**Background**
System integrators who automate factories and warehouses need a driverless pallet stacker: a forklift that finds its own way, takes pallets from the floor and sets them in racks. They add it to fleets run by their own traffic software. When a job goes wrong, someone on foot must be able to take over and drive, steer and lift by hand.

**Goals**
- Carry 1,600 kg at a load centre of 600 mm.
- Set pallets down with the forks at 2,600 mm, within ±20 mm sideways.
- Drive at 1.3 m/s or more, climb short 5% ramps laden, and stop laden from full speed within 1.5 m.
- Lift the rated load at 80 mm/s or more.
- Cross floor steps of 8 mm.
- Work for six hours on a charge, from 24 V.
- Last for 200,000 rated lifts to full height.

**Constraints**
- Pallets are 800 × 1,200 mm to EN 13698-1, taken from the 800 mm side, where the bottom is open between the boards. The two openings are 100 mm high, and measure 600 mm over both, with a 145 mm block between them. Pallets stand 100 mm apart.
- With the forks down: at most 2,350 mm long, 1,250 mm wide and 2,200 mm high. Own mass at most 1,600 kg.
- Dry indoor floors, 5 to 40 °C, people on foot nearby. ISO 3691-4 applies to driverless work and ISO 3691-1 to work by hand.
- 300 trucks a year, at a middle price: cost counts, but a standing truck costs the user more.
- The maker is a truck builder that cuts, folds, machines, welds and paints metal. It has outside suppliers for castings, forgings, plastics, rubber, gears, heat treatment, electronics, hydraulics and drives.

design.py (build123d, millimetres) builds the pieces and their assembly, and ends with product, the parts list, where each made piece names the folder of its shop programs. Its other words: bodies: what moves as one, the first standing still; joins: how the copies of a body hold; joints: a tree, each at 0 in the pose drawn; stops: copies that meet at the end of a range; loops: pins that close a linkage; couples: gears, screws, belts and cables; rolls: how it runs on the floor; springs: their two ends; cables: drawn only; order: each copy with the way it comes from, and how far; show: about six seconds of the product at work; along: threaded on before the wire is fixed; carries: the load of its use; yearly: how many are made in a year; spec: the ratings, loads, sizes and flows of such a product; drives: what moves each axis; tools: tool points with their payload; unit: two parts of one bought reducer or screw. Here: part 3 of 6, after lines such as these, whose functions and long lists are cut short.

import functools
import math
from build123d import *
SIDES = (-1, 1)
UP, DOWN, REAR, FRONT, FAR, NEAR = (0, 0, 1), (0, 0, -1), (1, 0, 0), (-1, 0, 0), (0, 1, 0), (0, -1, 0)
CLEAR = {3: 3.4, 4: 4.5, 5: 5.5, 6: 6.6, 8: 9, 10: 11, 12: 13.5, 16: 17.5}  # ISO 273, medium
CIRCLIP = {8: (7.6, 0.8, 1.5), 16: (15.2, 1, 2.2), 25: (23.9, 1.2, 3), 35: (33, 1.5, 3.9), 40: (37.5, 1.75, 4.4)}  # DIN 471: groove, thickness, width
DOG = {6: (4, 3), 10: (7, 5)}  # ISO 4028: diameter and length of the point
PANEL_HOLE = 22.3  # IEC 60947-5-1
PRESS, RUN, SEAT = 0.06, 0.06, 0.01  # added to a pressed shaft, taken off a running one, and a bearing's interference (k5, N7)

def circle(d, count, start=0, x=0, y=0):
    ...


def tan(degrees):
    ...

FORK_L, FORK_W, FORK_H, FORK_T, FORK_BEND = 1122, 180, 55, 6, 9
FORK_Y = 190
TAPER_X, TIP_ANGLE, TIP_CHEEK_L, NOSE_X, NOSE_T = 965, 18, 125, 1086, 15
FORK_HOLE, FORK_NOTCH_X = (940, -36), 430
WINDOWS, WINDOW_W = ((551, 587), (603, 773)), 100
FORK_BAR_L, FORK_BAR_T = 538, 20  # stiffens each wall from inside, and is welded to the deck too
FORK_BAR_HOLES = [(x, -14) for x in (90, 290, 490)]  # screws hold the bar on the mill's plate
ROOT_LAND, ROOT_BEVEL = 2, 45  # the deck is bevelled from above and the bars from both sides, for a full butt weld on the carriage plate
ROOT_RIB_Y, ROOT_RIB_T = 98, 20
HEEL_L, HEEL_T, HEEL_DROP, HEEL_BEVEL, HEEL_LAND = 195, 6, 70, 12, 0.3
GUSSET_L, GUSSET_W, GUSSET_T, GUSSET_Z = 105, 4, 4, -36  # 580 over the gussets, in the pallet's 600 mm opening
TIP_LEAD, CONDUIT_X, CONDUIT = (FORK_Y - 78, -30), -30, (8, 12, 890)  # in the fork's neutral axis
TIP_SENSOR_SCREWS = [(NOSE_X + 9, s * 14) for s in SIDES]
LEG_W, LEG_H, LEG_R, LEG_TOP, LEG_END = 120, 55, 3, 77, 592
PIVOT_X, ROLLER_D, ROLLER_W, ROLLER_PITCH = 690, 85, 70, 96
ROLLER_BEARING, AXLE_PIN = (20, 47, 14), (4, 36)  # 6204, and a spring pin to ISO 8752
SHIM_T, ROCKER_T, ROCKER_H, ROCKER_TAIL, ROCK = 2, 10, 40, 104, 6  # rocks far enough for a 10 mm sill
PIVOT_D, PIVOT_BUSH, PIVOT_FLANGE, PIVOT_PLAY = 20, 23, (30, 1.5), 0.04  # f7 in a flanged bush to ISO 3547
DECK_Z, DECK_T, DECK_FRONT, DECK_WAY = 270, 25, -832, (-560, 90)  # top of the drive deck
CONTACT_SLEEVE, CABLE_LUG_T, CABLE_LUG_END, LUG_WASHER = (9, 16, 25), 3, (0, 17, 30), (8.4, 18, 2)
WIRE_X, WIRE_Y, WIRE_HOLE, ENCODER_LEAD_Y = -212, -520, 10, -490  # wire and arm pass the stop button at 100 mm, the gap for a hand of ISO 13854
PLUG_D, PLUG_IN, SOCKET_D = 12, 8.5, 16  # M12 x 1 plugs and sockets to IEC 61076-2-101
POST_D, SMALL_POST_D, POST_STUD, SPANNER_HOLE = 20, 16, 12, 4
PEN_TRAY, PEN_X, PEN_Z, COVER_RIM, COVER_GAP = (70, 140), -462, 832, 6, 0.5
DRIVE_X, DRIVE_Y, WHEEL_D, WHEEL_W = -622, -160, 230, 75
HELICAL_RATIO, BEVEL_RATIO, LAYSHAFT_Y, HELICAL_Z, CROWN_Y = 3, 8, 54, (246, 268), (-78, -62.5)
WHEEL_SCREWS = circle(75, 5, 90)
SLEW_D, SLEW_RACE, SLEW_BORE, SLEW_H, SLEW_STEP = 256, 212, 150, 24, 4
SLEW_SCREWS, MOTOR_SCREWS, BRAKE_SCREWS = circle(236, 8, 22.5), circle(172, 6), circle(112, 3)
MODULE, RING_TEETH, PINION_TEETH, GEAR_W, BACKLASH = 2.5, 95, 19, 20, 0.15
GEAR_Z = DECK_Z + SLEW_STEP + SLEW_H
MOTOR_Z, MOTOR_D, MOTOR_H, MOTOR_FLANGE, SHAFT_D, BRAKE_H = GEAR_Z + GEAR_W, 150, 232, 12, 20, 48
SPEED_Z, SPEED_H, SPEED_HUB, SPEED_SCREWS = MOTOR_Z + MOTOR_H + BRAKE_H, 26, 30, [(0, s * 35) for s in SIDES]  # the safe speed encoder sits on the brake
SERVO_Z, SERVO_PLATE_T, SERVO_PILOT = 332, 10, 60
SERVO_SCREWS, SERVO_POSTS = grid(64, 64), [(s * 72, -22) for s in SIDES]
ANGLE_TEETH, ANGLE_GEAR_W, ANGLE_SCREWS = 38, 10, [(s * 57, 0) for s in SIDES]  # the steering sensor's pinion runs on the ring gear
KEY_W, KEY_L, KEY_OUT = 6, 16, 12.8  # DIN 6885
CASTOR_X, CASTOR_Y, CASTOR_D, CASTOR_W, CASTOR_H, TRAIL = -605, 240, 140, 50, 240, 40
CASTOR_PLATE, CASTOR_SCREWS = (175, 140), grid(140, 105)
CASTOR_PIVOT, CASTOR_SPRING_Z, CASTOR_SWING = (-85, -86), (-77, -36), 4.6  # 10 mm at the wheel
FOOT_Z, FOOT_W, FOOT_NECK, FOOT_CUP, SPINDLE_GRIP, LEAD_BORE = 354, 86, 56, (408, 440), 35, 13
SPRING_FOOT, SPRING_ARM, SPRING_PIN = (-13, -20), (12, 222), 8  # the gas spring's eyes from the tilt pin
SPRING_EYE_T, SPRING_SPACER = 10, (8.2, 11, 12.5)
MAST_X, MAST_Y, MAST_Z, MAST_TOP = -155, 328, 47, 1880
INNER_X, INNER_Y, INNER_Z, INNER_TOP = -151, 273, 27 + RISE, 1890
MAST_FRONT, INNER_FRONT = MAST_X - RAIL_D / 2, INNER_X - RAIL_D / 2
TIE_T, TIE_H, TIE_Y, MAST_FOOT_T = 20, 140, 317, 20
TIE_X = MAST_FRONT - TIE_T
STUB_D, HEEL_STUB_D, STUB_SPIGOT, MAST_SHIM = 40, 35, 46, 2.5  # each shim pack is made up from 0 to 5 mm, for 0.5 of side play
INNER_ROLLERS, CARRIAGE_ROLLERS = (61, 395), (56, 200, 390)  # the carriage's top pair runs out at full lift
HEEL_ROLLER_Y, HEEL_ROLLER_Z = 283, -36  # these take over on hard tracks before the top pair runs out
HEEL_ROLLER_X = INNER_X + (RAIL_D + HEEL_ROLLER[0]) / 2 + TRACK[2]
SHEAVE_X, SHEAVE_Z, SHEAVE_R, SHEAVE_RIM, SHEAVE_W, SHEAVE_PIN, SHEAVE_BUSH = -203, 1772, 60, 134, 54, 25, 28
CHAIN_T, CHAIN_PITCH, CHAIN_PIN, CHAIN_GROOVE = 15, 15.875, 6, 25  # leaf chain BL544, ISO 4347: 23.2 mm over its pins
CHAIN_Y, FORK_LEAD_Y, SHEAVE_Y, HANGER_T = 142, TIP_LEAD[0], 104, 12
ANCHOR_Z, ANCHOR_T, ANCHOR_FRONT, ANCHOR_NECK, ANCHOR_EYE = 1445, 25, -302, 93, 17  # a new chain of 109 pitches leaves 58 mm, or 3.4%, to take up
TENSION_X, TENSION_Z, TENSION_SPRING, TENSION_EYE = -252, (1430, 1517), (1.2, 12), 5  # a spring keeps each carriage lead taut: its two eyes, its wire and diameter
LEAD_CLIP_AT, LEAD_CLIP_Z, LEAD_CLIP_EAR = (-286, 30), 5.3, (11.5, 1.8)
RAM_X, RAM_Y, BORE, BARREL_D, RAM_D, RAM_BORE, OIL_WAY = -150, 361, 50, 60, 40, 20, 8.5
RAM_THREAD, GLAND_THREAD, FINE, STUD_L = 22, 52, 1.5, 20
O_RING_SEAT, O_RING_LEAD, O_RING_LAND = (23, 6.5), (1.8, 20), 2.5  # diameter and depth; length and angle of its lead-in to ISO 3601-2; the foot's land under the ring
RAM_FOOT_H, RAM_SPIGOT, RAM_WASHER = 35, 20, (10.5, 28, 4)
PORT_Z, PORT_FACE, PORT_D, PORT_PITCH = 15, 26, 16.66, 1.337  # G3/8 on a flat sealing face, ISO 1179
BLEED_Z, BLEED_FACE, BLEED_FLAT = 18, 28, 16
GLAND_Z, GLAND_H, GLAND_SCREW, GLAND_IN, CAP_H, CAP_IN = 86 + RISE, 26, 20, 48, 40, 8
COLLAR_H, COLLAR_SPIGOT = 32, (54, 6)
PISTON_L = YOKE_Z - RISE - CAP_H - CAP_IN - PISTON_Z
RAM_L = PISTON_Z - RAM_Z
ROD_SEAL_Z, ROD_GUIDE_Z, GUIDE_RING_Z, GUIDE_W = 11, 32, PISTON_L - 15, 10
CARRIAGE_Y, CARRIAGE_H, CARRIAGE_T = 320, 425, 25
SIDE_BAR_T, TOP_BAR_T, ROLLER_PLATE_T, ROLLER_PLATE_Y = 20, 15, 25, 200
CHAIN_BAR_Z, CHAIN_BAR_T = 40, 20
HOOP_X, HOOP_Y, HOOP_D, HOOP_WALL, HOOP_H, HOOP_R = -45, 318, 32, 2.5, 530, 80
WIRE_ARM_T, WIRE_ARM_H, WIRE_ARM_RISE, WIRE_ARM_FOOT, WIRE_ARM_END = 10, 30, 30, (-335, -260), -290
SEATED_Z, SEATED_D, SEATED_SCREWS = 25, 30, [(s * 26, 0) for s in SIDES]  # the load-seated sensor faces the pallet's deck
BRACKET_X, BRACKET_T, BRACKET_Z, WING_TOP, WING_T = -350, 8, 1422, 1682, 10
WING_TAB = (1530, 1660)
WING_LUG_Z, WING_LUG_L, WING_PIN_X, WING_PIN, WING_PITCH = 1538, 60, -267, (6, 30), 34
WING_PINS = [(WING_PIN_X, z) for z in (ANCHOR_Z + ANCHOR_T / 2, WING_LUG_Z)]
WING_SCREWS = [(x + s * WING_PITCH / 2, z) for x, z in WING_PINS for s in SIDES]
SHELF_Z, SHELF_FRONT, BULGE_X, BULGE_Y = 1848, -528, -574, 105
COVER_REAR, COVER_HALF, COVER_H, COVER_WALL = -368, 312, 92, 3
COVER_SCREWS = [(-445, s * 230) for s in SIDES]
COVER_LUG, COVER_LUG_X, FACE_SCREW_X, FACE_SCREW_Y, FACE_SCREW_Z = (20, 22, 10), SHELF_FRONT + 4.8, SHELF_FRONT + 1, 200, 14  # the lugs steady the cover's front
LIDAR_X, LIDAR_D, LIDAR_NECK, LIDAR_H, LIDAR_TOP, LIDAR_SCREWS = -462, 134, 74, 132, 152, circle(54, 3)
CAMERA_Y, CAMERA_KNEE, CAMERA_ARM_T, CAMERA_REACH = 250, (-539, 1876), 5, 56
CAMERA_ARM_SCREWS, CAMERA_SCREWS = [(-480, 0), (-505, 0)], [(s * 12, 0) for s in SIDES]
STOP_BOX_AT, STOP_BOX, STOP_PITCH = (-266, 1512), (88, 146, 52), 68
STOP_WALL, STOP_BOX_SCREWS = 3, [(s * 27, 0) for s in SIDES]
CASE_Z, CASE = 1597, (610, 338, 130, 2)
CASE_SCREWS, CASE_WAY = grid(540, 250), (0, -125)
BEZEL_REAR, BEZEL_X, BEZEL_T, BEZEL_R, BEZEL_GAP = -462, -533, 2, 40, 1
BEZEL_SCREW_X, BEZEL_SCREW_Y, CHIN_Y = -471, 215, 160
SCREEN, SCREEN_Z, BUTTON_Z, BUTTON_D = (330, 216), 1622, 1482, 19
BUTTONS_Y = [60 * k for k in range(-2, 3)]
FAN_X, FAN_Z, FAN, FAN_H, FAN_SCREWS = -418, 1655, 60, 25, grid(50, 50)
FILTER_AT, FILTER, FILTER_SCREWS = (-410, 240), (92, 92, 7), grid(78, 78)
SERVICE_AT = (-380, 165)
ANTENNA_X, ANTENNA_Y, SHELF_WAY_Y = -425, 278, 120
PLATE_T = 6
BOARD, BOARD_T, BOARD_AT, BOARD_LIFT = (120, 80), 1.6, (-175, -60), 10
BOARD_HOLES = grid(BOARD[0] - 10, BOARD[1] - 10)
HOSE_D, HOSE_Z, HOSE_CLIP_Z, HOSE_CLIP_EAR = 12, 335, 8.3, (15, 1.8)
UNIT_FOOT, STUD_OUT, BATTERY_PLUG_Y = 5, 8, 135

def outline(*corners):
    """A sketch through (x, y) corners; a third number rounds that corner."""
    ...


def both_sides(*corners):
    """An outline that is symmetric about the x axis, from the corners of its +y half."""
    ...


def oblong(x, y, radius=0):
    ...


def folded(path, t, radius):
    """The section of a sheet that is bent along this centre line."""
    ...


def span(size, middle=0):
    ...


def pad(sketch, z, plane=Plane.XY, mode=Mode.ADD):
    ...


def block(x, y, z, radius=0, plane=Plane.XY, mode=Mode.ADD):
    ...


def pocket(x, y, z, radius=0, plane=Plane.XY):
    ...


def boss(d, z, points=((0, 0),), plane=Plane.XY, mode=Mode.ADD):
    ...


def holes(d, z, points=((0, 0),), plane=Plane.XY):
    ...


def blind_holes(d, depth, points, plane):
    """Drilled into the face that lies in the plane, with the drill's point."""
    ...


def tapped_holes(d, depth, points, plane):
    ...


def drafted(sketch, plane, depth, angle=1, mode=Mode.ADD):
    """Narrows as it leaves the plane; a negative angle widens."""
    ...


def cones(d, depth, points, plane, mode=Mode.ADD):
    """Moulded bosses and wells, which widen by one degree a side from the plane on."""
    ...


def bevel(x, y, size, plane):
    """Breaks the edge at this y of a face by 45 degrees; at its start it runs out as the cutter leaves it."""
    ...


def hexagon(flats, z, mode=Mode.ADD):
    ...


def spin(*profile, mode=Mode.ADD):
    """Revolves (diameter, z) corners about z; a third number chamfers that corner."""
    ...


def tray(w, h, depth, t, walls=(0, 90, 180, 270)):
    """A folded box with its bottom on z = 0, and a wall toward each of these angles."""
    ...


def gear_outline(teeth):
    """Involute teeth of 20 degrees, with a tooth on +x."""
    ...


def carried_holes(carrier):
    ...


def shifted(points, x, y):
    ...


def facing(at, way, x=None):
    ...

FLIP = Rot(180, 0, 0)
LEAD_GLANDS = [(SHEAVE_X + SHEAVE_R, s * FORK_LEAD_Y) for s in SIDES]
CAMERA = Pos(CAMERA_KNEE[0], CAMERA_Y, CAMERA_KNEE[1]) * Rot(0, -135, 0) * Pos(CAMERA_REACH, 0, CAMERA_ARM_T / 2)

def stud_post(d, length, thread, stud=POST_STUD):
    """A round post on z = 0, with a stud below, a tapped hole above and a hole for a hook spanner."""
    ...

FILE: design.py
def make_barrel_cap():
    """The bleed screw vents the top of the oil."""
    bleed = Plane(facing((BLEED_FACE, 0, BLEED_Z), REAR))
    with BuildPart() as cap:
        spin((0, -CAP_IN), (BORE - 0.2, -CAP_IN, 1), (BORE - 0.2, 0), (BARREL_D, 0, 2), (BARREL_D, CAP_H, 1), (0, CAP_H))
        tapped_holes(12, 23, [(0, 0)], Plane.XY.offset(CAP_H))
        pocket(span(BARREL_D), span(BLEED_FLAT), (0, 5), plane=bleed)
        tapped_holes(6, 11, [(0, 0)], bleed)
        blind_holes(3, CAP_IN + BLEED_Z, [(BLEED_FACE - 13, 0)], Plane(facing((0, 0, -CAP_IN), DOWN)))
    return cap.part


def make_barrel_collar():
    """Its spigot centres it in the barrel and backs the weld. It is wider than the bore throughout, so that the guide ring passes freely."""
    mouth, relief, spigot, top = GLAND_THREAD + 1, GLAND_THREAD + 0.5, COLLAR_SPIGOT[0] - RUN, COLLAR_H + COLLAR_SPIGOT[1]
    with BuildPart() as collar:
        spin((mouth, 0, 0.5), (BARREL_D, 0, 0.5), (BARREL_D, COLLAR_H, 2), (spigot, COLLAR_H), (spigot, top, 0.5), (BORE + 0.2, top), (BORE + 0.2, GLAND_SCREW + 9),
             (BORE + 0.4, GLAND_SCREW + 6), (relief, GLAND_SCREW + 6), (relief, GLAND_SCREW + 1), (GLAND_THREAD, GLAND_SCREW + 1), (GLAND_THREAD, 3), (mouth, 3))
    return collar.part


def make_gland():
    """Wiper, seal and guide ring, from below; only the guide ring bears on the ram. Its nose centres it in the honed bore. It is slid on over a tapered fitting sleeve."""
    bore, seal, guide, top = RAM_D + 0.4, RAM_D + 10, RAM_D + 3, GLAND_H + GLAND_IN
    with BuildPart() as gland:
        spin((RAM_D + 8, 0, 0.5), (BARREL_D, 0, 1), (BARREL_D, GLAND_H), (GLAND_THREAD - 2.4, GLAND_H), (GLAND_THREAD - 2.4, GLAND_H + 4), (GLAND_THREAD, GLAND_H + 4),
             (GLAND_THREAD, GLAND_H + GLAND_SCREW - 1), (BORE - 0.04, GLAND_H + GLAND_SCREW), (BORE - 0.04, top, 0.5), (bore, top, 0.5), (bore, 5), (RAM_D + 8, 5))
        holes(seal, (ROD_SEAL_Z, ROD_SEAL_Z + 8))
        holes(guide, (ROD_GUIDE_Z, ROD_GUIDE_Z + GUIDE_W))
        blind_holes(SPANNER_HOLE, 3, [(0, 8)], Plane.XZ.offset(BARREL_D / 2))  # for a hook spanner
    return gland.part


def make_ram():
    """Both ends are alike, with a seat for the foot's O-ring and a lead-in that is wider than the free ring."""
    (seat, depth), (lead, angle) = O_RING_SEAT, O_RING_LEAD
    with BuildPart() as ram:
        boss(RAM_D, (0, RAM_L))
        holes(RAM_BORE, (0, RAM_L))
        for end in (Plane(FLIP), Plane.XY.offset(RAM_L)):
            blind_holes(seat, depth, [(0, 0)], end)
            with Locations(end):
                Cone(seat / 2, seat / 2 + lead * tan(angle), lead, align=(Align.CENTER, Align.CENTER, Align.MAX), mode=Mode.SUBTRACT)
            holes(RAM_THREAD, (-STUD_L - 2, 0), plane=end)
            blind_holes(RAM_THREAD - FINE, STUD_L + 7, [(0, 0)], end)
    return ram.part


def make_piston():
    """Guides the ram and ends its stroke. It has no seal: its cross hole lets oil and air pass."""
    d, waist, neck, head = BORE - 0.6, BORE - 4, RAM_THREAD - 2.4, GUIDE_RING_Z - 6
    with BuildPart() as piston:
        spin((OIL_WAY, -STUD_L), (RAM_THREAD, -STUD_L, 1), (RAM_THREAD, -4), (neck, -4), (neck, 0), (waist, 0, 0.5), (waist, head - 2), (d, head), (d, PISTON_L, 1),
             (RAM_D, PISTON_L), (RAM_D, PISTON_L - 1), (OIL_WAY, PISTON_L - 1))  # the recess lets oil under the cap when it rests on the piston
        blind_holes(SPANNER_HOLE, 5, circle(28, 2, 90), Plane.XY.offset(PISTON_L - 1))
        holes(6, span(BORE), [(0, head - 6)], Plane.XZ)
        spin((BORE - 3, GUIDE_RING_Z), (d, GUIDE_RING_Z), (d, GUIDE_RING_Z + GUIDE_W), (BORE - 3, GUIDE_RING_Z + GUIDE_W), mode=Mode.SUBTRACT)
    return piston.part


def make_ram_foot():
    """The ram seats on its face, and a screw draws it down on the mast foot. A land keeps the O-ring above the ram's lead-in."""
    neck, end, land = RAM_THREAD - 2.4, 1 - MAST_FOOT_T, O_RING_SEAT[0] - 0.1
    low, high = RAM_FOOT_H + O_RING_LAND, RAM_FOOT_H + O_RING_SEAT[1]
    port = Plane(facing((-PORT_FACE, 0, PORT_Z), FRONT))
    with BuildPart() as foot:
        spin((0, end), (RAM_SPIGOT, end, 1), (RAM_SPIGOT, 0), (BARREL_D, 0, 0.5), (BARREL_D, RAM_FOOT_H, 1),
             (land, RAM_FOOT_H), (land, low), (neck, low), (neck, high), (RAM_THREAD, high), (RAM_THREAD, RAM_FOOT_H + STUD_L, 1), (0, RAM_FOOT_H + STUD_L))
        tapped_holes(10, 18, [(0, 0)], Plane(facing((0, 0, end), DOWN)))
        pocket((-BARREL_D, -PORT_FACE), span(BARREL_D), (0, RAM_FOOT_H))
        blind_holes(OIL_WAY, RAM_FOOT_H + STUD_L - PORT_Z + 2, [(0, 0)], Plane.XY.offset(RAM_FOOT_H + STUD_L))
        holes(PORT_D, (-12, 0), plane=port)
        blind_holes(15.25, 16, [(0, 0)], port)
        holes(7, (-PORT_FACE, 0), plane=port)
    return foot.part


# ---------------------------------------------------------------- carriage and forks

def make_carriage_plate():
    through = (0, CARRIAGE_T)
    with BuildPart() as plate:
        extrude(oblong(span(2 * CARRIAGE_Y), (-HEEL_DROP, CARRIAGE_H)), CARRIAGE_T)
        for s in SIDES:
            pocket(span(LEG_W + 8, s * FORK_Y), (-2 * HEEL_DROP, -FORK_T), through, 8)  # clears the leg
        pocket(span(300), (130, 330), through, 30)
        holes(SEATED_D + 0.5, through, [(0, SEATED_Z)])
        holes(5, through, shifted(SEATED_SCREWS, 0, SEATED_Z))
        holes(CONDUIT[1] + 0.5, through, [(s * TIP_LEAD[0], TIP_LEAD[1]) for s in SIDES])
    return plate.part


def make_side_bar():
    with BuildPart() as bar:
        extrude(outline((-72, -55, 5), (-28, -55), (-28, -HEEL_DROP, 4), (0, -HEEL_DROP, 4), (0, CARRIAGE_H), (-72, CARRIAGE_H)), SIDE_BAR_T)
        holes(10, (0, SIDE_BAR_T), [(-44, -22), (-44, 172)])  # for a load backrest
    return bar.part


def make_top_bar():
    with BuildPart() as bar:
        extrude(oblong((-80, 0), span(2 * (CARRIAGE_Y + SIDE_BAR_T)), 5), TOP_BAR_T)
        holes(6, (0, TOP_BAR_T), [(HOOP_X, s * (HOOP_Y - 4)) for s in SIDES])  # vent the hoop
    return bar.part


def make_roller_plate():
    back, low = INNER_X - 35, CARRIAGE_ROLLERS[0] - 35
    with BuildPart() as plate:
        extrude(outline((-CARRIAGE_T, low), (-CARRIAGE_T, CARRIAGE_H), (back, CARRIAGE_H, 25), (back, low, 25)), ROLLER_PLATE_T)
        holes(STUB_SPIGOT, (0, ROLLER_PLATE_T), [(INNER_X, z) for z in CARRIAGE_ROLLERS])
    return plate.part


def make_heel_lug():
    """It also backs the fork's outer wall."""
    back, low = HEEL_ROLLER_X - 34, HEEL_ROLLER_Z - 34
    with BuildPart() as lug:
        extrude(outline((-CARRIAGE_T, low), (-CARRIAGE_T, 160), (-CARRIAGE_T - 12, 160), (back, 0, 25), (back, low, 25)), ROLLER_PLATE_T)
        holes(STUB_SPIGOT, (0, ROLLER_PLATE_T), [(HEEL_ROLLER_X, HEEL_ROLLER_Z)])
    return lug.part


def make_root_rib():
    """Backs the fork's inner wall, beside the leg's notch."""
    face = -CARRIAGE_T
    with BuildPart() as rib:
        extrude(outline((face, 8 - HEEL_DROP), (face, 120), (face - 20, 120), (face - 70, 30, 20), (face - 70, -20, 20), (face - 20, 8 - HEEL_DROP)), ROOT_RIB_T)
    return rib.part


def make_chain_bar():
    with BuildPart() as bar:
        extrude(oblong((-168, -104), span(2 * (ROLLER_PLATE_Y - ROLLER_PLATE_T))), CHAIN_BAR_T)
        holes(CLEAR[16], (0, CHAIN_BAR_T), [(SHEAVE_X + SHEAVE_R, s * CHAIN_Y) for s in SIDES])
        holes(12, (0, CHAIN_BAR_T), LEAD_GLANDS)
    return bar.part


def make_hoop():
    with BuildPart() as hoop:
        with BuildLine(Plane.YZ):
            FilletPolyline((-HOOP_Y, 0), (-HOOP_Y, HOOP_H), (HOOP_Y, HOOP_H), (HOOP_Y, 0), radius=HOOP_R)
        with BuildSketch():
            with Locations((0, -HOOP_Y)):
                Circle(HOOP_D / 2)
                Circle(HOOP_D / 2 - HOOP_WALL, mode=Mode.SUBTRACT)
        sweep()
    return hoop.part


def make_wire_arm():
    """Carries the end of the height encoder's wire. It stands on the top bar, against the hoop."""
    x, y, top = HOOP_X - (HOOP_D + WIRE_ARM_T) / 2, WIRE_Y - WIRE_ARM_T / 2, WIRE_ARM_RISE + WIRE_ARM_H
    with BuildPart() as arm:
        pad(folded([(x, WIRE_ARM_FOOT[1]), (x, y), (WIRE_ARM_END, y)], WIRE_ARM_T, 2 * WIRE_ARM_T), (WIRE_ARM_RISE, top))
        block(span(WIRE_ARM_T, x), WIRE_ARM_FOOT, (0, top))
        holes(6, span(WIRE_ARM_T, -y), [(WIRE_X, top - WIRE_ARM_H / 2)], Plane.XZ)
    return arm.part


def fork_tongue():
    """Its edges taper in from the line of the fork's walls; the reliefs beside the bends are filled by the cheeks' welds."""
    edge = lambda x: FORK_W / 2 - (x - TAPER_X) * tan(TIP_ANGLE)
    return both_sides((TAPER_X, FORK_W / 2 - FORK_T - FORK_BEND), (TAPER_X + FORK_T, FORK_W / 2 - FORK_T - FORK_BEND), (TAPER_X + 15, edge(TAPER_X + 15)), (FORK_L, edge(FORK_L), 25))


def fork_blank():
    wall = (FORK_W - FORK_T) / 2
    with BuildPart() as fork:
        pad(folded([(-wall, -FORK_H), (-wall, -FORK_T / 2), (wall, -FORK_T / 2), (wall, -FORK_H)], FORK_T, FORK_BEND), (0, TAPER_X), Plane.YZ)
        pad(fork_tongue(), (-FORK_T, 0))
        for window in WINDOWS:
            pocket(window, span(WINDOW_W), (-FORK_T, 0), 8)
        holes(12, span(FORK_W), [FORK_HOLE], Plane.XZ)
        holes(30, span(FORK_W), [(FORK_NOTCH_X, -FORK_H - 11)], Plane.XZ)
    return fork.part


def make_fork():
    with BuildPart() as fork:
        add(fork_blank())
        split(bisect_by=Plane((0, 0, ROOT_LAND - FORK_T), z_dir=(-tan(ROOT_BEVEL), 0, 1)), keep=Keep.BOTTOM)
    return fork.part


def fork_bar_blank():
    """Sketched about the conduit's axis."""
    top, low, heel = (-drop - TIP_LEAD[1] for drop in (FORK_T, FORK_H, HEEL_DROP))
    with BuildPart() as bar:
        pad(outline((0, heel), (HEEL_L, low), (FORK_BAR_L, low), (FORK_BAR_L, top), (0, top)), span(FORK_BAR_T))
        holes(CLEAR[5], span(FORK_BAR_T), FORK_BAR_HOLES)
    return bar.part


def make_fork_bar():
    """Its upper face lies on the fork's wall: it has the conduit's groove, and a chamfer that clears the bend."""
    face = Plane.XY.offset(FORK_BAR_T / 2)
    with BuildPart() as bar:
        add(fork_bar_blank())
        pocket((0, FORK_BAR_L), span(CONDUIT[1]), (-CONDUIT[1], 0), plane=face)
        bevel((-FORK_BAR_T, FORK_BAR_L), -FORK_T - TIP_LEAD[1], FORK_BEND, face)
        for s in SIDES:
            split(bisect_by=Plane((0, 0, s * ROOT_LAND), z_dir=(tan(ROOT_BEVEL), 0, -s)))
    return bar.part


def make_far_fork_bar():
    with BuildPart() as bar:
        mirror(make_fork_bar(), about=Plane.XY)
    return bar.part


def make_fork_conduit():
    return make_ring(*CONDUIT)


def heel_blank():
    """The groove between its top edge and the fork's bend is welded flush."""
    with BuildPart() as plate:
        extrude(outline((0, -HEEL_DROP), (HEEL_L, -FORK_H, 3), (HEEL_L, -24, 10), (HEEL_L - 24, 0, 10), (0, 0)), HEEL_T)
    return plate.part


def make_heel_plate():
    """Its nose is ground to a ramp, so that a pallet's block slides over it."""
    with BuildPart() as plate:
        add(heel_blank())
        split(bisect_by=Plane((HEEL_L, 0, HEEL_LAND), z_dir=(tan(HEEL_BEVEL), 0, 1)), keep=Keep.BOTTOM)
    return plate.part


def make_far_heel_plate():
    with BuildPart() as plate:
        mirror(make_heel_plate(), about=Plane.XY.offset(HEEL_T / 2))
    return plate.part


def make_fork_gusset():
    """Its tip runs out in the weld, so that no pallet catches on it."""
    with BuildPart() as plate:
        extrude(outline((0, 0), (GUSSET_L, 0), (GUSSET_L, 1), (GUSSET_L / 3, GUSSET_W), (0, GUSSET_W)), GUSSET_T)
    return plate.part


def make_tip_cheek():
    with BuildPart() as plate:
        pad(outline((0, -FORK_H), (20, -FORK_H, 40), (TIP_CHEEK_L, -38, 3), (TIP_CHEEK_L, -FORK_T), (0, -FORK_T)), span(FORK_T))
    return plate.part


def make_fork_nose():
    with BuildPart() as nose:
        extrude(fork_tongue(), NOSE_T)
        split(bisect_by=Plane.YZ.offset(NOSE_X))
        holes(4, (0, NOSE_T), TIP_SENSOR_SCREWS)
    return nose.part


# ---------------------------------------------------------------- head

def shelf_plan(inset, half, rear):
    return both_sides((rear - inset, half - inset, 20 - inset), (SHELF_FRONT + inset, half - inset, 20 - inset),
                      (SHELF_FRONT + inset, BULGE_Y + 50 - inset * tan(22), 40 + inset), (BULGE_X + inset, BULGE_Y - inset * tan(22), 90 - inset))


def make_head_bracket():
    back, shelf = BRACKET_X + BRACKET_T / 2, SHELF_Z - BRACKET_T / 2
    upright, level = span(BRACKET_T, back), span(BRACKET_T, shelf)
    with BuildPart() as bracket:
        pad(folded([(back, BRACKET_Z), (back, shelf), (BULGE_X, shelf)], BRACKET_T, 10), span(2 * MAST_Y), Plane.XZ)
        pad(shelf_plan(0, MAST_Y, 0), (BRACKET_Z, SHELF_Z), mode=Mode.INTERSECT)
        pocket(span(2 * MAST_Y - 90), (CASE_Z + CASE[1] / 2, SHELF_Z + 20), (BRACKET_X - 16, 0), 8, Plane.YZ)
        for s in SIDES:
            pocket(span(2 * WING_T, s * MAST_Y), (WING_TAB[0] - 0.3, WING_TAB[1] + 0.3), upright, plane=Plane.YZ)
        holes(8, upright, shifted(CASE_SCREWS, 0, CASE_Z), Plane.YZ)
        holes(44, upright, shifted([CASE_WAY], 0, CASE_Z), Plane.YZ)
        holes(CLEAR[6], level, shifted(LIDAR_SCREWS, LIDAR_X, 0))
        holes(6, level, COVER_SCREWS)
        holes(5, level, shifted(CAMERA_ARM_SCREWS, 0, CAMERA_Y))
        holes(SOCKET_D + 2, level, [(LIDAR_X, 0)])
    return bracket.part


def make_bracket_wing():
    with BuildPart() as wing:
        extrude(oblong((BRACKET_X + BRACKET_T, MAST_FRONT), (BRACKET_Z, WING_TOP)), WING_T)
        block((BRACKET_X, MAST_FRONT), WING_TAB, (0, WING_T))
        holes(CLEAR[10], (0, WING_T), WING_SCREWS)
        holes(WING_PIN[0], (0, WING_T), WING_PINS)
        holes(4, (0, WING_T), shifted(STOP_BOX_SCREWS, *STOP_BOX_AT))
        holes(18, (0, WING_T), [STOP_BOX_AT])
    return wing.part

@functools.cache
def sensor_cover_form(wall):
    """The cover's outside, or with a wall its inside; it runs on below the trimmed edge."""
    with BuildPart() as form:
        extrude(Plane.XY.offset(-12) * shelf_plan(wall, COVER_HALF, COVER_REAR), COVER_H + 12 - wall, taper=3)
        fillet(form.edges().group_by(Axis.Z)[-1], 10 - wall)
    return form.part


def make_sensor_cover():
    with BuildPart() as cover:
        add(sensor_cover_form(0))
        split(bisect_by=Plane.XY.offset(COVER_GAP))
        add(sensor_cover_form(COVER_WALL), mode=Mode.SUBTRACT)
        holes(LIDAR_NECK + 4, span(10, COVER_H), [(LIDAR_X, 0)])
        holes(CLEAR[6], span(10, COVER_H), COVER_SCREWS)
        holes(CLEAR[5], (SHELF_FRONT, COVER_LUG_X), [(s * FACE_SCREW_Y, FACE_SCREW_Z) for s in SIDES], Plane.YZ)
    return cover.part


def make_cover_lug():
    width, height, t = COVER_LUG
    with BuildPart() as lug:
        extrude(oblong(span(width), (0, height)), t)
        holes(5, (0, t), [(0, FACE_SCREW_Z)])
    return lug.part


def make_cover_post():
    return stud_post(SMALL_POST_D, COVER_H - COVER_WALL, 6, BRACKET_T)


def make_camera_arm():
    x, z = CAMERA_KNEE
    foot, reach = SHELF_Z - BRACKET_T - CAMERA_ARM_T / 2, (CAMERA_REACH + 22) * math.sqrt(0.5)
    with BuildPart() as arm:
        pad(folded([(x + 68, foot), (x, foot), (x, z), (x - reach, z + reach)], CAMERA_ARM_T, 8), span(30), Plane.XZ)
        holes(CLEAR[5], span(CAMERA_ARM_T, foot), CAMERA_ARM_SCREWS)
        holes(CLEAR[4], (-CAMERA_ARM_T, 0), CAMERA_SCREWS, Plane(Pos(0, -CAMERA_Y, 0) * CAMERA))
    return arm.part


def stop_box_form(wall):
    w, h, depth = STOP_BOX
    with BuildPart() as form:
        drafted(oblong(span(w - 2 * wall), span(h - 2 * wall), 9 - wall), Plane.XY, depth - wall, 2)
        chamfer(form.edges().group_by(Axis.Z)[-1], 5 - 0.6 * wall)
        cones(8 + 1.6 * wall, depth, STOP_BOX_SCREWS, Plane.XY.offset(STOP_WALL - wall), Mode.SUBTRACT)
    return form.part


def make_stop_box():
    with BuildPart() as box:
        add(stop_box_form(0))
        add(stop_box_form(STOP_WALL), mode=Mode.SUBTRACT)
        holes(CLEAR[4], (0, STOP_WALL), STOP_BOX_SCREWS)
        holes(PANEL_HOLE, (0, STOP_BOX[2]), [(0, s * STOP_PITCH / 2) for s in SIDES])
    return box.part


def make_controller_case():
    w, h, _, t = CASE
    top, fan = (-h / 2, t - h / 2), (FAN_Z - CASE_Z, BRACKET_X - FAN_X)
    bottom, (outlet, service) = (h / 2 - t, h / 2), [(-y, BRACKET_X - x) for x, y in (FILTER_AT, SERVICE_AT)]
    with BuildPart() as case:
        tray(*CASE)
        holes(CLEAR[8], (0, t), CASE_SCREWS)
        holes(44, (0, t), [CASE_WAY])
        holes(6.4, span(h), [(s * BEZEL_SCREW_Y, BRACKET_X - BEZEL_SCREW_X) for s in SIDES], Plane.XZ)
        holes(10.5, top, [(s * ANTENNA_Y, BRACKET_X - ANTENNA_X) for s in SIDES], Plane.XZ)
        holes(22, top, [(-SHELF_WAY_Y, BRACKET_X - ANTENNA_X)], Plane.XZ)
        holes(FAN - 6, (w / 2 - t, w / 2), [fan], Plane.YZ)
        holes(CLEAR[4], (w / 2 - t, w / 2), shifted(FAN_SCREWS, *fan), Plane.YZ)
        for k in range(6):  # air outlet in the underside
            pocket(span(5, outlet[0] - 30 + 12 * k), span(60, outlet[1]), bottom, 2, Plane.XZ)
        holes(CLEAR[4], bottom, shifted(FILTER_SCREWS, *outlet), Plane.XZ)
        holes(PANEL_HOLE, bottom, [service], Plane.XZ)
    return case.part


def make_case_plate():
    with BuildPart() as plate:
        pad(oblong(span(CASE[0] - 30), span(CASE[1] - 20), 6), (-PLATE_T, 0))
        holes(CLEAR[8], (-PLATE_T, 0), CASE_SCREWS)
        holes(44, (-PLATE_T, 0), [CASE_WAY])
        holes(5, (-PLATE_T, 0), carried_holes("case"))
        holes(3, (-PLATE_T, 0), shifted(BOARD_HOLES, *BOARD_AT))
    return plate.part


def make_bezel():
    """Heights are from the middle of the case."""
    x, z, face = BEZEL_X + BEZEL_T / 2, (CASE[1] + BEZEL_T) / 2 + BEZEL_GAP, (BEZEL_X, BEZEL_X + BEZEL_T)
    with BuildPart() as bezel:
        pad(folded([(BEZEL_REAR, -z), (x, -z), (x, z), (BEZEL_REAR, z)], BEZEL_T, BEZEL_R - BEZEL_T), span(CASE[0] + 2 * BEZEL_GAP), Plane.XZ)
        pocket(span(SCREEN[0]), span(SCREEN[1], SCREEN_Z - CASE_Z), face, 4, Plane.YZ)
        holes(BUTTON_D + 0.3, face, [(y, BUTTON_Z - CASE_Z) for y in BUTTONS_Y], Plane.YZ)
        holes(CLEAR[5], span(2 * z + BEZEL_T), [(BEZEL_SCREW_X, s * BEZEL_SCREW_Y) for s in SIDES])
    return bezel.part


def make_bezel_end():
    z = CASE[1] / 2 + BEZEL_GAP + BEZEL_T
    with BuildPart() as end:
        extrude(both_sides((BEZEL_REAR, z), (BEZEL_X, z, BEZEL_R)), BEZEL_T)
    return end.part


def make_bezel_chin():
    """A hand rest that squares off the bezel's lower edge under the buttons."""
    x, low, leg = BEZEL_X - BEZEL_T / 2, -CASE[1] / 2 - BEZEL_GAP - 1.5 * BEZEL_T, BEZEL_R + 4
    with BuildPart() as chin:
        pad(folded([(x, low + leg), (x, low), (x + leg, low)], BEZEL_T, 16), span(2 * CHIN_Y), Plane.XZ)
    return chin.part


def make_io_board():
    with BuildPart() as board:
        extrude(oblong(*map(span, BOARD)), BOARD_T)
        holes(3.2, (0, BOARD_T), BOARD_HOLES)
    return board.part


# ---------------------------------------------------------------- standard parts

CAP_HEAD = {3: (5.5, 2.5), 4: (7, 3), 5: (8.5, 4), 6: (10, 5), 8: (13, 6), 10: (16, 8)}  # ISO 4762: head, key
BUTTON_HEAD = {4: 7.6, 5: 9.5, 6: 10.5, 8: 14, 10: 17.5}  # ISO 7380
SMALL_KEY = {4: 2.5, 5: 3, 6: 4, 8: 5, 10: 6, 12: 8}  # ISO 7380 and 10642
NUT = {4: (7, 3.2), 6: (10, 5.2), 8: (13, 6.8), 16: (24, 14.8)}  # ISO 4032: flats, height
LOCK_NUT_H = {4: 5, 6: 7, 16: 19.6}  # with a nylon insert


def make_ring(bore, d, height):
    with BuildPart() as ring:
        with BuildSketch():
            Circle(d / 2)
            Circle(bore / 2, mode=Mode.SUBTRACT)
        extrude(amount=height)
    return ring.part


def make_cap_screw(d, length):
    head, key = CAP_HEAD[d]
    with BuildPart() as screw:
        spin((0, -length), (d, -length, 0.1 * d), (d, 0), (head, 0), (head, d, 0.1 * d), (0, d))
        hexagon(key, (0.45 * d, d), Mode.SUBTRACT)
    return screw.part


def make_button_screw(d, length):
    head, high = BUTTON_HEAD[d], 0.55 * d
    with BuildPart() as screw:
        spin((0, -length), (d, -length, 0.1 * d), (d, 0), (head, 0), (head, 0.15 * high), (0.9 * head, 0.4 * high), (0.4 * head, high), (0, high))
        hexagon(SMALL_KEY[d], (0.4 * high, high), Mode.SUBTRACT)
    return screw.part


def make_sunk_screw(d, length):
    with BuildPart() as screw:
        spin((0, -length), (d, -length, 0.1 * d), (d, -0.62 * d), (2.24 * d, 0), (0, 0))
        hexagon(SMALL_KEY[d], (-0.4 * d, 0), Mode.SUBTRACT)
    return screw.part


def make_tapping_screw():
    with BuildPart() as screw:
        spin((0, -16), (4.2, -16, 1), (4.2, 0), (8, 0), (8, 3, 1), (0, 3))
    return screw.part


def make_nut(d, flats=None, height=None):
    flats, height = (flats, height) if flats else NUT[d]
    with BuildPart() as nut:
        hexagon(flats, (0, height))
        holes(d, (0, height))
    return nut.part


def make_lock_nut(d):
    flats, height = NUT[d]
    with BuildPart() as nut:
        add(make_nut(d))
        spin((d, height), (0.94 * flats, height), (0.8 * flats, LOCK_NUT_H[d]), (d, LOCK_NUT_H[d]))
    return nut.part


def make_clinch_nut():
    with BuildPart() as nut:
        spin((5, -0.9), (6.4, -0.9), (6.4, 0), (8.7, 0), (8.7, 2), (5, 2))
    return nut.part


def make_circlip(d):
    groove, t, width = CIRCLIP[d]
    lugs = [(s * 1.3 * width, -groove / 2 - 0.7 * width) for s in SIDES]
    with BuildPart() as clip:
        boss(groove + 1.6 * width, (0, t), [(0, 0.2 * width)])
        boss(1.5 * width, (0, t), lugs)
        holes(groove, (0, t))
        holes(0.6 * width, (0, t), lugs)
        pocket(span(1.2 * width), (-groove, 0), (0, t))
    return clip.part


def make_dowel(d, length):
    with BuildPart() as dowel:
        spin((0, 0), (d, 0, 0.4), (d, length, 0.4), (0, length))
    return dowel.part


def make_key():
    with BuildPart() as key:
        block(span(KEY_W, KEY_OUT - 0.3 - KEY_W / 2), span(KEY_W), span(KEY_L, GEAR_W / 2))
    return key.part


def make_dog_screw(d, length):
    """Its shoulder is z = 0."""
    point, reach = DOG[d]
    with BuildPart() as screw:
        spin((0, -reach), (point, -reach, 0.05 * d), (point, 0), (d, 0), (d, length - reach, 0.08 * d), (0, length - reach))
        hexagon(d / 2, (length - reach - 0.6 * d, length - reach), Mode.SUBTRACT)
    return screw.part


def make_spring_anchor():
    eye = TIE_X - TENSION_X
    with BuildPart() as anchor:
        spin((0, -10), (5, -10, 0.5), (5, eye - 7, 1), (0, eye - 7))
        hexagon(8, (0, 4))
        block(span(10), (eye - 10, eye + 5), span(2), 4, Plane.YZ)
        holes(TENSION_EYE, span(2), [(0, eye)], Plane.YZ)
    return anchor.part


def make_flanged_bush():
    flange, t = PIVOT_FLANGE
    with BuildPart() as bush:
        spin((PIVOT_D, 0), (PIVOT_BUSH, 0, 0.5), (PIVOT_BUSH, ROCKER_T), (flange, ROCKER_T), (flange, ROCKER_T + t), (PIVOT_D, ROCKER_T + t, 0.5))
    return bush.part


def make_lead_spring():
    """From its anchor's eye up to the clamp's; the coils are drawn as a tube"""
    wire, d = TENSION_SPRING
    pitch = TENSION_Z[1] - TENSION_Z[0]
    low, high = span(pitch - TENSION_EYE + 0.4, pitch / 2)
    with BuildPart() as spring:
        with BuildSketch(Plane.YZ):
            with Locations((0, (low + high) / 2)):
                SlotOverall(high - low + 2 * wire, d - 0.3, 90)
                SlotOverall(high - low, d - 2 * wire - 0.3, 90, mode=Mode.SUBTRACT)
        extrude(amount=wire / 2, both=True)
        spin((d - 2 * wire, low + d), (d, low + d), (d, high - d), (d - 2 * wire, high - d))
    return spring.part


def make_lead_clamp():
    """Two screws squeeze its rubber-lined halves on the lead. Its eye is the origin."""
    x = SHEAVE_X - SHEAVE_R - TENSION_X
    with BuildPart() as clamp:
        block(span(24, x), span(12), (7, 29), 2)
        pad(outline((-5.5, -5.5, 5), (5.5, -5.5, 5), (5.5, 8), (0, 20), (-5.5, 20)), span(2), Plane.XZ)
        boss(5.5, span(17), [(u, 18) for u in span(14, x)], Plane.XZ)
        holes(TENSION_EYE, span(2), plane=Plane.XZ)
        holes(6, (7, 29), [(x, 0)])
    return clamp.part


def lined_clip(d, z, ear, t):
    with BuildPart() as clip:
        block((0, ear + 6), span(12), (0, t))
        boss(2 * z, span(12), [(0, z)], Plane.XZ)
        holes(d, span(12), [(0, z)], Plane.XZ)
        holes(5.3, (0, t), [(ear, 0)])
    return clip.part


def make_lead_clip():
    return lined_clip(6, LEAD_CLIP_Z, *LEAD_CLIP_EAR)


def make_hose_clip():
    return lined_clip(HOSE_D, HOSE_CLIP_Z, *HOSE_CLIP_EAR)


def plug_tail(angle):
    return Pos(0, 0, 26) * Rot(0, angle, 0) * Pos(0, 0, 29)


def make_plug(angle):
    with BuildPart() as body:
        spin((0, 0), (PLUG_D, 0, 0.5), (PLUG_D, PLUG_IN), (20, PLUG_IN, 0.5), (20, 14), (19, 14), (19, 36, 2), (0, 36))
        boss(17.4, (-29, 0), plane=Plane(plug_tail(angle)))
        holes(8.7, (0, PLUG_IN))
        block(span(0.7), (4, 5), (0, PLUG_IN))  # key
    return body.part


def make_spring_pin(d, length):
    with BuildPart() as pin:
        spin((0.6 * d, -length), (d, -length, 0.1 * d), (d, 0, 0.1 * d), (0.6 * d, 0))
        pocket(span(0.12 * d), (-d, 0), (-length, 0))
    return pin.part


def make_o_ring(thread):
    """It lies in the thread's relief."""
    with BuildPart() as ring:
        Torus((thread - 2.4) / 2 + 1, 1)
    return ring.part


def make_seal_lip(bore, web, _, t):
    """The rubber in a bonded seal, which stands 0.3 proud on each side."""
    crest = [bore + share * (web - bore) for share in (0.25, 0.5)]
    with BuildPart() as lip:
        spin((bore, 0.3 * t), *[(d, -0.3) for d in crest], (web, 0), (web, t), *[(d, t + 0.3) for d in crest[::-1]], (bore, 0.7 * t))
    return lip.part


def make_bleed_screw():
    with BuildPart() as screw:
        spin((0, -10), (6, -10, 0.6), (6, 0), (12, 0), (12, 1.5), (0, 1.5))
        hexagon(10, (1.5, 5.5))
    return screw.part


def make_cable_lug():
    _, y, z = CABLE_LUG_END
    with BuildPart() as lug:
        block(span(16), (-8, y + 7), (0, CABLE_LUG_T), 5)
        boss(12, (CABLE_LUG_T, z), [(0, y)])
        holes(8.4, (0, CABLE_LUG_T))
    return lug.part


def make_cable_gland():
    with BuildPart() as gland:
        spin((0, -8), (12, -8), (12, 5.5), (16.8, 5.5), (16.8, 16), (12, 22), (0, 22))
        hexagon(15, (0, 3.5))
        holes(6.5, (-8, 22))
    return gland.part


def make_wiper():
    with BuildPart() as wiper:
        spin((RAM_D - 1, 0), (RAM_D + 8.4, 0), (RAM_D + 8.4, 5), (RAM_D + 1, 5), (RAM_D - 1, 1.5))
    return wiper.part


def make_grommet(hole, wall):
    with BuildPart() as grommet:
        spin((hole - 4, -2), (hole + 4, -2, 1), (hole + 4, 0), (hole, 0), (hole, wall), (hole + 4, wall), (hole + 4, wall + 2, 1), (hole - 4, wall + 2))
    return grommet.part


def make_harness_clip():
    with BuildPart() as clip:
        block((-28, 5), span(14), (0, 2), 2)
        block((-28, -6), span(14), (0, 11.6), 2)
        pocket(span(18, -17), span(8.4, 6), span(14), 4, Plane.XZ)
        holes(CLEAR[5], (0, 2))
    return clip.part


def make_u_cup(bore):
    """Drawn nearly as fitted; when free, each lip stands out by 0.6, which is 19% of squeeze"""
    with BuildPart() as seal:
        spin((bore + 5, 3.9), (bore + 3, 7.3), (bore + 1.2, 7.3), (bore - 0.3, 5.7), (bore + 0.5, 0), (bore + 9.5, 0), (bore + 10.3, 5.7), (bore + 8.8, 7.3), (bore + 7, 7.3))
    return seal.part


def make_guide_ring(bore, d):
    with BuildPart() as ring:
        add(make_ring(bore, d, GUIDE_W - 0.3))
        pocket((0, d), span(3), (0, GUIDE_W))
    return ring.part


def make_buffer(d, height, thread, stud):
    with BuildPart() as buffer:
        spin((0, -stud), (thread, -stud), (thread, 0), (d, 0), (d, height, 1), (0, height))
    return buffer.part


def make_board_standoff():
    with BuildPart() as standoff:
        hexagon(5.5, (0, BOARD_LIFT))
        boss(3, (-5, 0))
        holes(3, (3, BOARD_LIFT))
    return standoff.part


def make_rupture_valve():
    with BuildPart() as valve:
        hexagon(24, (0, 14))
        boss(PORT_D, (-10, 26))
        holes(7, (-10, 26))
    return valve.part


def make_chain_anchor(below, neck):
    """z = 0 is the underside of the bar that it passes through."""
    eye = neck + ANCHOR_EYE
    with BuildPart() as anchor:
        boss(16, (-below, neck))
        block(span(18), span(24), (neck, eye))
        boss(16, span(24), [(0, eye)], Plane.XZ)
        pocket(span(18), span(10.4), (eye - 9, eye + 9))
        boss(CHAIN_PIN, span(24), [(0, eye)], Plane.XZ)
    return anchor.part


def make_chain_end():
    """The last two links of a leaf chain, from the anchor's pin upward; each pack of plates is drawn as one"""
    with BuildPart() as links:
        for k, packs in enumerate(([span(10)], [span(5, s * 7.5) for s in SIDES])):
            with BuildSketch(mode=Mode.PRIVATE) as plate:
                with Locations((0, (k + 0.5) * CHAIN_PITCH)):
                    SlotCenterToCenter(CHAIN_PITCH, CHAIN_T, rotation=90)
            for pack in packs:
                pad(plate.sketch, pack, Plane.XZ)
        boss(CHAIN_PIN, span(23.2), [(0, k * CHAIN_PITCH) for k in (1, 2)], Plane.XZ)
        holes(CHAIN_PIN + 0.05, span(10), plane=Plane.XZ)
    return links.part


# ---------------------------------------------------------------- bought units

def make_load_roller():
    seat, width = ROLLER_BEARING[1] - SEAT, ROLLER_BEARING[2]
    a, b = ROLLER_W / 2, ROLLER_W / 2 - width
    with BuildPart() as hub:
        spin((seat, -a, 0.5), (62, -a), (62, a), (seat, a, 0.5), (seat, b), (41, b), (41, -b), (seat, -b))
    return hub.part


def tyre(bore, d, width, edge):
    with BuildPart() as tread:
        boss(d, span(width))
        fillet(tread.edges().filter_by(GeomType.CIRCLE), edge)
        holes(bore, span(width))
    return tread.part


def make_roller_tyre():
    return tyre(62, ROLLER_D, ROLLER_W, 4)


def make_drive_tyre():
    with BuildPart() as tread:
        add(tyre(WHEEL_D - 50, WHEEL_D, WHEEL_W, 8))
        holes(WHEEL_D - 44, span(30))
    return tread.part


def make_drive_wheel():
    with BuildPart() as rim:
        boss(WHEEL_D - 50, span(WHEEL_W))
        boss(WHEEL_D - 44, span(30))
        holes(WHEEL_D - 76, (0, WHEEL_W))
        holes(WHEEL_D - 76, (-WHEEL_W, -20))
        holes(45, (-20, 0))
        holes(CLEAR[10], (-20, 0), WHEEL_SCREWS)
    return rim.part


def make_wheel_hub():
    with BuildPart() as hub:
        boss(44.9, (-95, -4))
        boss(104, (-41, -20))
        boss(114, CROWN_Y)
        holes(10, (-41, -20), WHEEL_SCREWS)
    return hub.part


def make_gearbox():
    """The helical stage lies in its head, and the bevel stage in the leg beside the wheel."""
    seat, axle = DECK_Z + SLEW_STEP, WHEEL_D / 2
    with BuildPart() as case:
        pad(outline((-72, axle - 72, 64), (72, axle - 72, 64), (56, 242), (-56, 242)), (-102, -42), Plane.XZ)
        fillet(case.faces().sort_by(Axis.Y)[-1].edges(), 12)
        boss(108, (-110, -100), [(0, axle)], Plane.XZ)
        boss(12, (-115, -108), circle(88, 6, y=axle), Plane.XZ)
        boss(SLEW_RACE - 16, (WHEEL_D + 4, seat))
        block((-132, 0), span(20), (WHEEL_D + 4, DECK_Z - DECK_T - 1), 4)
        spin((0, seat), (SLEW_BORE - 0.1, seat), (SLEW_BORE - 0.1, MOTOR_Z + 3, 1), (0, MOTOR_Z + 3))
        holes(45, (-96, -42), [(0, axle)], Plane.XZ)
        holes(116, (CROWN_Y[0] - 0.1, CROWN_Y[1] + 1), [(0, axle)], Plane.XZ)
        holes(36, (HELICAL_Z[0], MOTOR_Z + 3))
        holes(82, HELICAL_Z, [(0, LAYSHAFT_Y)])
        holes(16.1, (axle + 35, HELICAL_Z[0]), [(0, LAYSHAFT_Y)])
        holes(8, (seat - 20, seat), MOTOR_SCREWS)
    return case.part


def make_slewing_outer():
    with BuildPart() as ring:
        spin((SLEW_RACE, 0), (SLEW_D, 0, 1), (SLEW_D, SLEW_H, 1), (SLEW_RACE, SLEW_H), (SLEW_RACE, 18), (SLEW_RACE + 6, 14), (SLEW_RACE, 10))
        holes(CLEAR[8], (0, SLEW_H), SLEW_SCREWS)
        holes(14, (SLEW_H - 9, SLEW_H), SLEW_SCREWS)
    return ring.part


def make_slewing_inner():
    race = SLEW_RACE - 0.1
    with BuildPart() as ring:
        spin((SLEW_BORE, 0, 1), (race, 0), (race, 6), (race + 6, 10), (race, 14), (race, SLEW_H), (SLEW_BORE, SLEW_H, 1))
        holes(CLEAR[8], (0, SLEW_H), MOTOR_SCREWS)
    return ring.part


def make_mast_roller_inner(race, bore=STUB_D):
    with BuildPart() as ring:
        spin((bore, 0), (bore + 12, 0), (bore + 12, 4), (bore + 18, 4), (bore + 18, race), (bore, race))
    return ring.part


def make_mast_roller(d, width, race, bore=STUB_D):
    lip, way = bore + 13, bore + 18.1
    with BuildPart() as ring:
        spin((lip, 0), (d, 0, 0.5), (d, width, 1), (lip, width), (lip, race + 0.05), (way, race + 0.05), (way, 3.95), (lip, 3.95))
    return ring.part


def make_seated_sensor():
    with BuildPart() as sensor:
        block(span(70), span(36), (0, 5), 6)
        boss(SEATED_D, (1 - CARRIAGE_T, 30))
        holes(CLEAR[5], (0, 5), SEATED_SCREWS)
    return sensor.part


def flatted(z, mode=Mode.ADD):
    with BuildSketch() as section:
        Circle(SHAFT_D / 2)
        Rectangle(SHAFT_D - 3, SHAFT_D, mode=Mode.INTERSECT)
    pad(section.sketch, z, mode=mode)


def make_gearbox_input():
    with BuildPart() as shaft:
        boss(35.9, (HELICAL_Z[1], MOTOR_Z))
        boss(26.8, HELICAL_Z)
        flatted((MOTOR_Z - 30, MOTOR_Z), Mode.SUBTRACT)
    return shaft.part


def make_layshaft():
    with BuildPart() as shaft:
        boss(80.8, (HELICAL_Z[0] + 0.1, HELICAL_Z[1] - 0.1))
        boss(16, (WHEEL_D / 2 + 36, HELICAL_Z[0] + 1))
    return shaft.part


def make_traction_stator():
    with BuildPart() as motor:
        boss(190, (0, MOTOR_FLANGE))
        spin((0, 0), (MOTOR_D, 0), (MOTOR_D, 50, 2), (MOTOR_D - 8, 50), (MOTOR_D - 8, MOTOR_H - 45), (MOTOR_D, MOTOR_H - 45, 2), (MOTOR_D, MOTOR_H, 5), (0, MOTOR_H))
        block(span(70), (60, 88), (MOTOR_H - 42, MOTOR_H - 12), 3)
        boss(8, (MOTOR_H - 12, MOTOR_H), [(x, 81) for x in (-22, 0, 22)])  # U, V, W
        holes(SLEW_BORE, (0, 4))
        holes(86, (45, MOTOR_H - 45))
        holes(SHAFT_D + 0.1, (0, MOTOR_H))
        holes(CLEAR[8], (0, MOTOR_FLANGE), MOTOR_SCREWS)
        holes(6, (MOTOR_H - 16, MOTOR_H), BRAKE_SCREWS)
    return motor.part


def make_traction_rotor():
    with BuildPart() as rotor:
        flatted((-30, MOTOR_H + BRAKE_H + SPEED_H - 6))
        boss(SHAFT_D, (0, MOTOR_H))
        boss(85, (45.3, MOTOR_H - 45.3))
    return rotor.part


def make_brake():
    with BuildPart() as brake:
        spin((98, 0), (128, 0), (128, BRAKE_H, 2), (44, BRAKE_H), (44, 10.4), (98, 10.4))
        holes(CLEAR[6], (0, BRAKE_H), BRAKE_SCREWS)
        holes(4, (BRAKE_H - 10, BRAKE_H), SPEED_SCREWS)
    return brake.part


def make_brake_disc():
    with BuildPart() as disc:
        boss(95, (0.2, 10.2))
        boss(38, (0.2, 20))
        flatted((0, 20), Mode.SUBTRACT)
    return disc.part


def make_speed_encoder():
    with BuildPart() as encoder:
        block(span(20), span(82), (0, 4), 6)
        spin((0, 0), (58, 0), (58, SPEED_H, 2), (0, SPEED_H))
        boss(PLUG_D, (SPEED_H, SPEED_H + 10), [(-18, 0)])  # socket
        holes(SHAFT_D + 2, (0, 3))
        holes(SPEED_HUB + 0.1, (2.95, SPEED_H - 4.95))
        holes(CLEAR[4], (0, 4), SPEED_SCREWS)
    return encoder.part


def make_speed_encoder_hub():
    """The flats of the motor's shaft drive it, so that it cannot slip."""
    with BuildPart() as hub:
        boss(SPEED_HUB, (3, SPEED_H - 5))
        flatted((0, SPEED_H), Mode.SUBTRACT)
    return hub.part


def make_steering_servo():
    with BuildPart() as servo:
        block(span(80), span(80), (0, 10), 6)
        boss(SERVO_PILOT, (-4, 0))
        boss(74, (10, 95))
        block(span(60), span(60), (95, 215), 8)
        boss(54, (215, 245))  # absolute encoder
        block((30, 48), span(26), (180, 208), 3)
        holes(CLEAR[6], (0, 10), SERVO_SCREWS)
        holes(25.1, (-4, 30))
    return servo.part


def make_steering_shaft():
    with BuildPart() as shaft:
        spin((0, 0.3), (SHAFT_D, 0.3, 0.5), (SHAFT_D, GEAR_W), (25, GEAR_W), (25, SERVO_Z - GEAR_Z + 30), (0, SERVO_Z - GEAR_Z + 30))
        holes(6, (0, 18))
        add(make_key(), mode=Mode.SUBTRACT)
    return shaft.part


def make_steering_sensor():
    with BuildPart() as sensor:
        block(span(128), span(30), (0, UNIT_FOOT), 6)
        spin((0, 0), (58, 0), (58, 28, 1), (0, 28))
        boss(12, (-42, 0), [(0, 14)], Plane.XZ)  # socket
        holes(10.1, (8, 28))
        holes(CLEAR[5], (0, UNIT_FOOT), ANGLE_SCREWS)
    return sensor.part


def make_sensor_pinion():
    teeth = span(ANGLE_GEAR_W, GEAR_Z + GEAR_W / 2 - DECK_Z)
    with BuildPart() as gear:
        pad(gear_outline(ANGLE_TEETH), teeth)
        boss(10, (8, teeth[1]))
    return gear.part


def make_castor_plate():
    seat = CASTOR_SPRING_Z[1]
    with BuildPart() as plate:
        block(*map(span, CASTOR_PLATE), (-10, 0), 10)
        boss(100, (-22, -10))
        boss(30, (seat - 0.1, -22))
        boss(44, (seat - 5, seat - 0.1))
        holes(CLEAR[10], (-10, 0), CASTOR_SCREWS)
    return plate.part


def make_castor_fork():
    """The arm's tail bears on it in front of the pivot, and the arm's far end meets its nose at full travel."""
    (x, z), (low, seat) = CASTOR_PIVOT, CASTOR_SPRING_Z
    with BuildPart() as fork:
        block((x - 20, 62), span(84), (seat, -22.1))
        boss(104, (seat, -22.1))
        block((x - 20, x + 20), span(84), (z - 12, seat))
        block((54, 62), span(60), (low + (62 - x) * tan(CASTOR_SWING), seat))
        pocket((x - 20, x + 20), span(CASTOR_W + 17.2), (z - 12, low))
        pocket((x - 10, x + 20), span(CASTOR_W + 17.2), (z - 12, seat))
        holes(30.1, (seat, 0))
        holes(12.1, span(84), [CASTOR_PIVOT], Plane.XZ)
    return fork.part


def make_castor_arm():
    (x, z), top, axle = CASTOR_PIVOT, CASTOR_SPRING_Z[0], CASTOR_D / 2 - CASTOR_H
    with BuildPart() as arm:
        pad(outline((x - 18, top), (62, top), (TRAIL + 26, axle - 20, 16), (TRAIL - 14, axle - 20, 16), (x + 20, z - 14), (x - 18, z - 10)), span(CASTOR_W + 17), Plane.XZ)
        pocket((x + 20, 100), span(CASTOR_W + 1), (-CASTOR_H, top - 12))
        boss(104, (top - 6, top))
        boss(12, span(84), [CASTOR_PIVOT], Plane.XZ)
        boss(20, span(CASTOR_W + 27), [(TRAIL, axle)], Plane.XZ)
    return arm.part


def make_castor_wheel():
    return tyre(20.1, CASTOR_D, CASTOR_W, 7)


def make_gas_spring_tube():
    with BuildPart() as tube:
        boss(16, span(SPRING_EYE_T), plane=Plane.XZ)
        boss(8, (0, 20))
        boss(18, (20, 142))
        holes(8.1, (25, 142))
        holes(SPRING_PIN + 0.1, span(50), plane=Plane.XZ)
    return tube.part


def make_gas_spring_rod():
    with BuildPart() as rod:
        boss(16, span(SPRING_EYE_T), plane=Plane.XZ)
        boss(8, (0, 135))
        holes(SPRING_PIN + 0.1, span(FOOT_W), plane=Plane.XZ)
    return rod.part
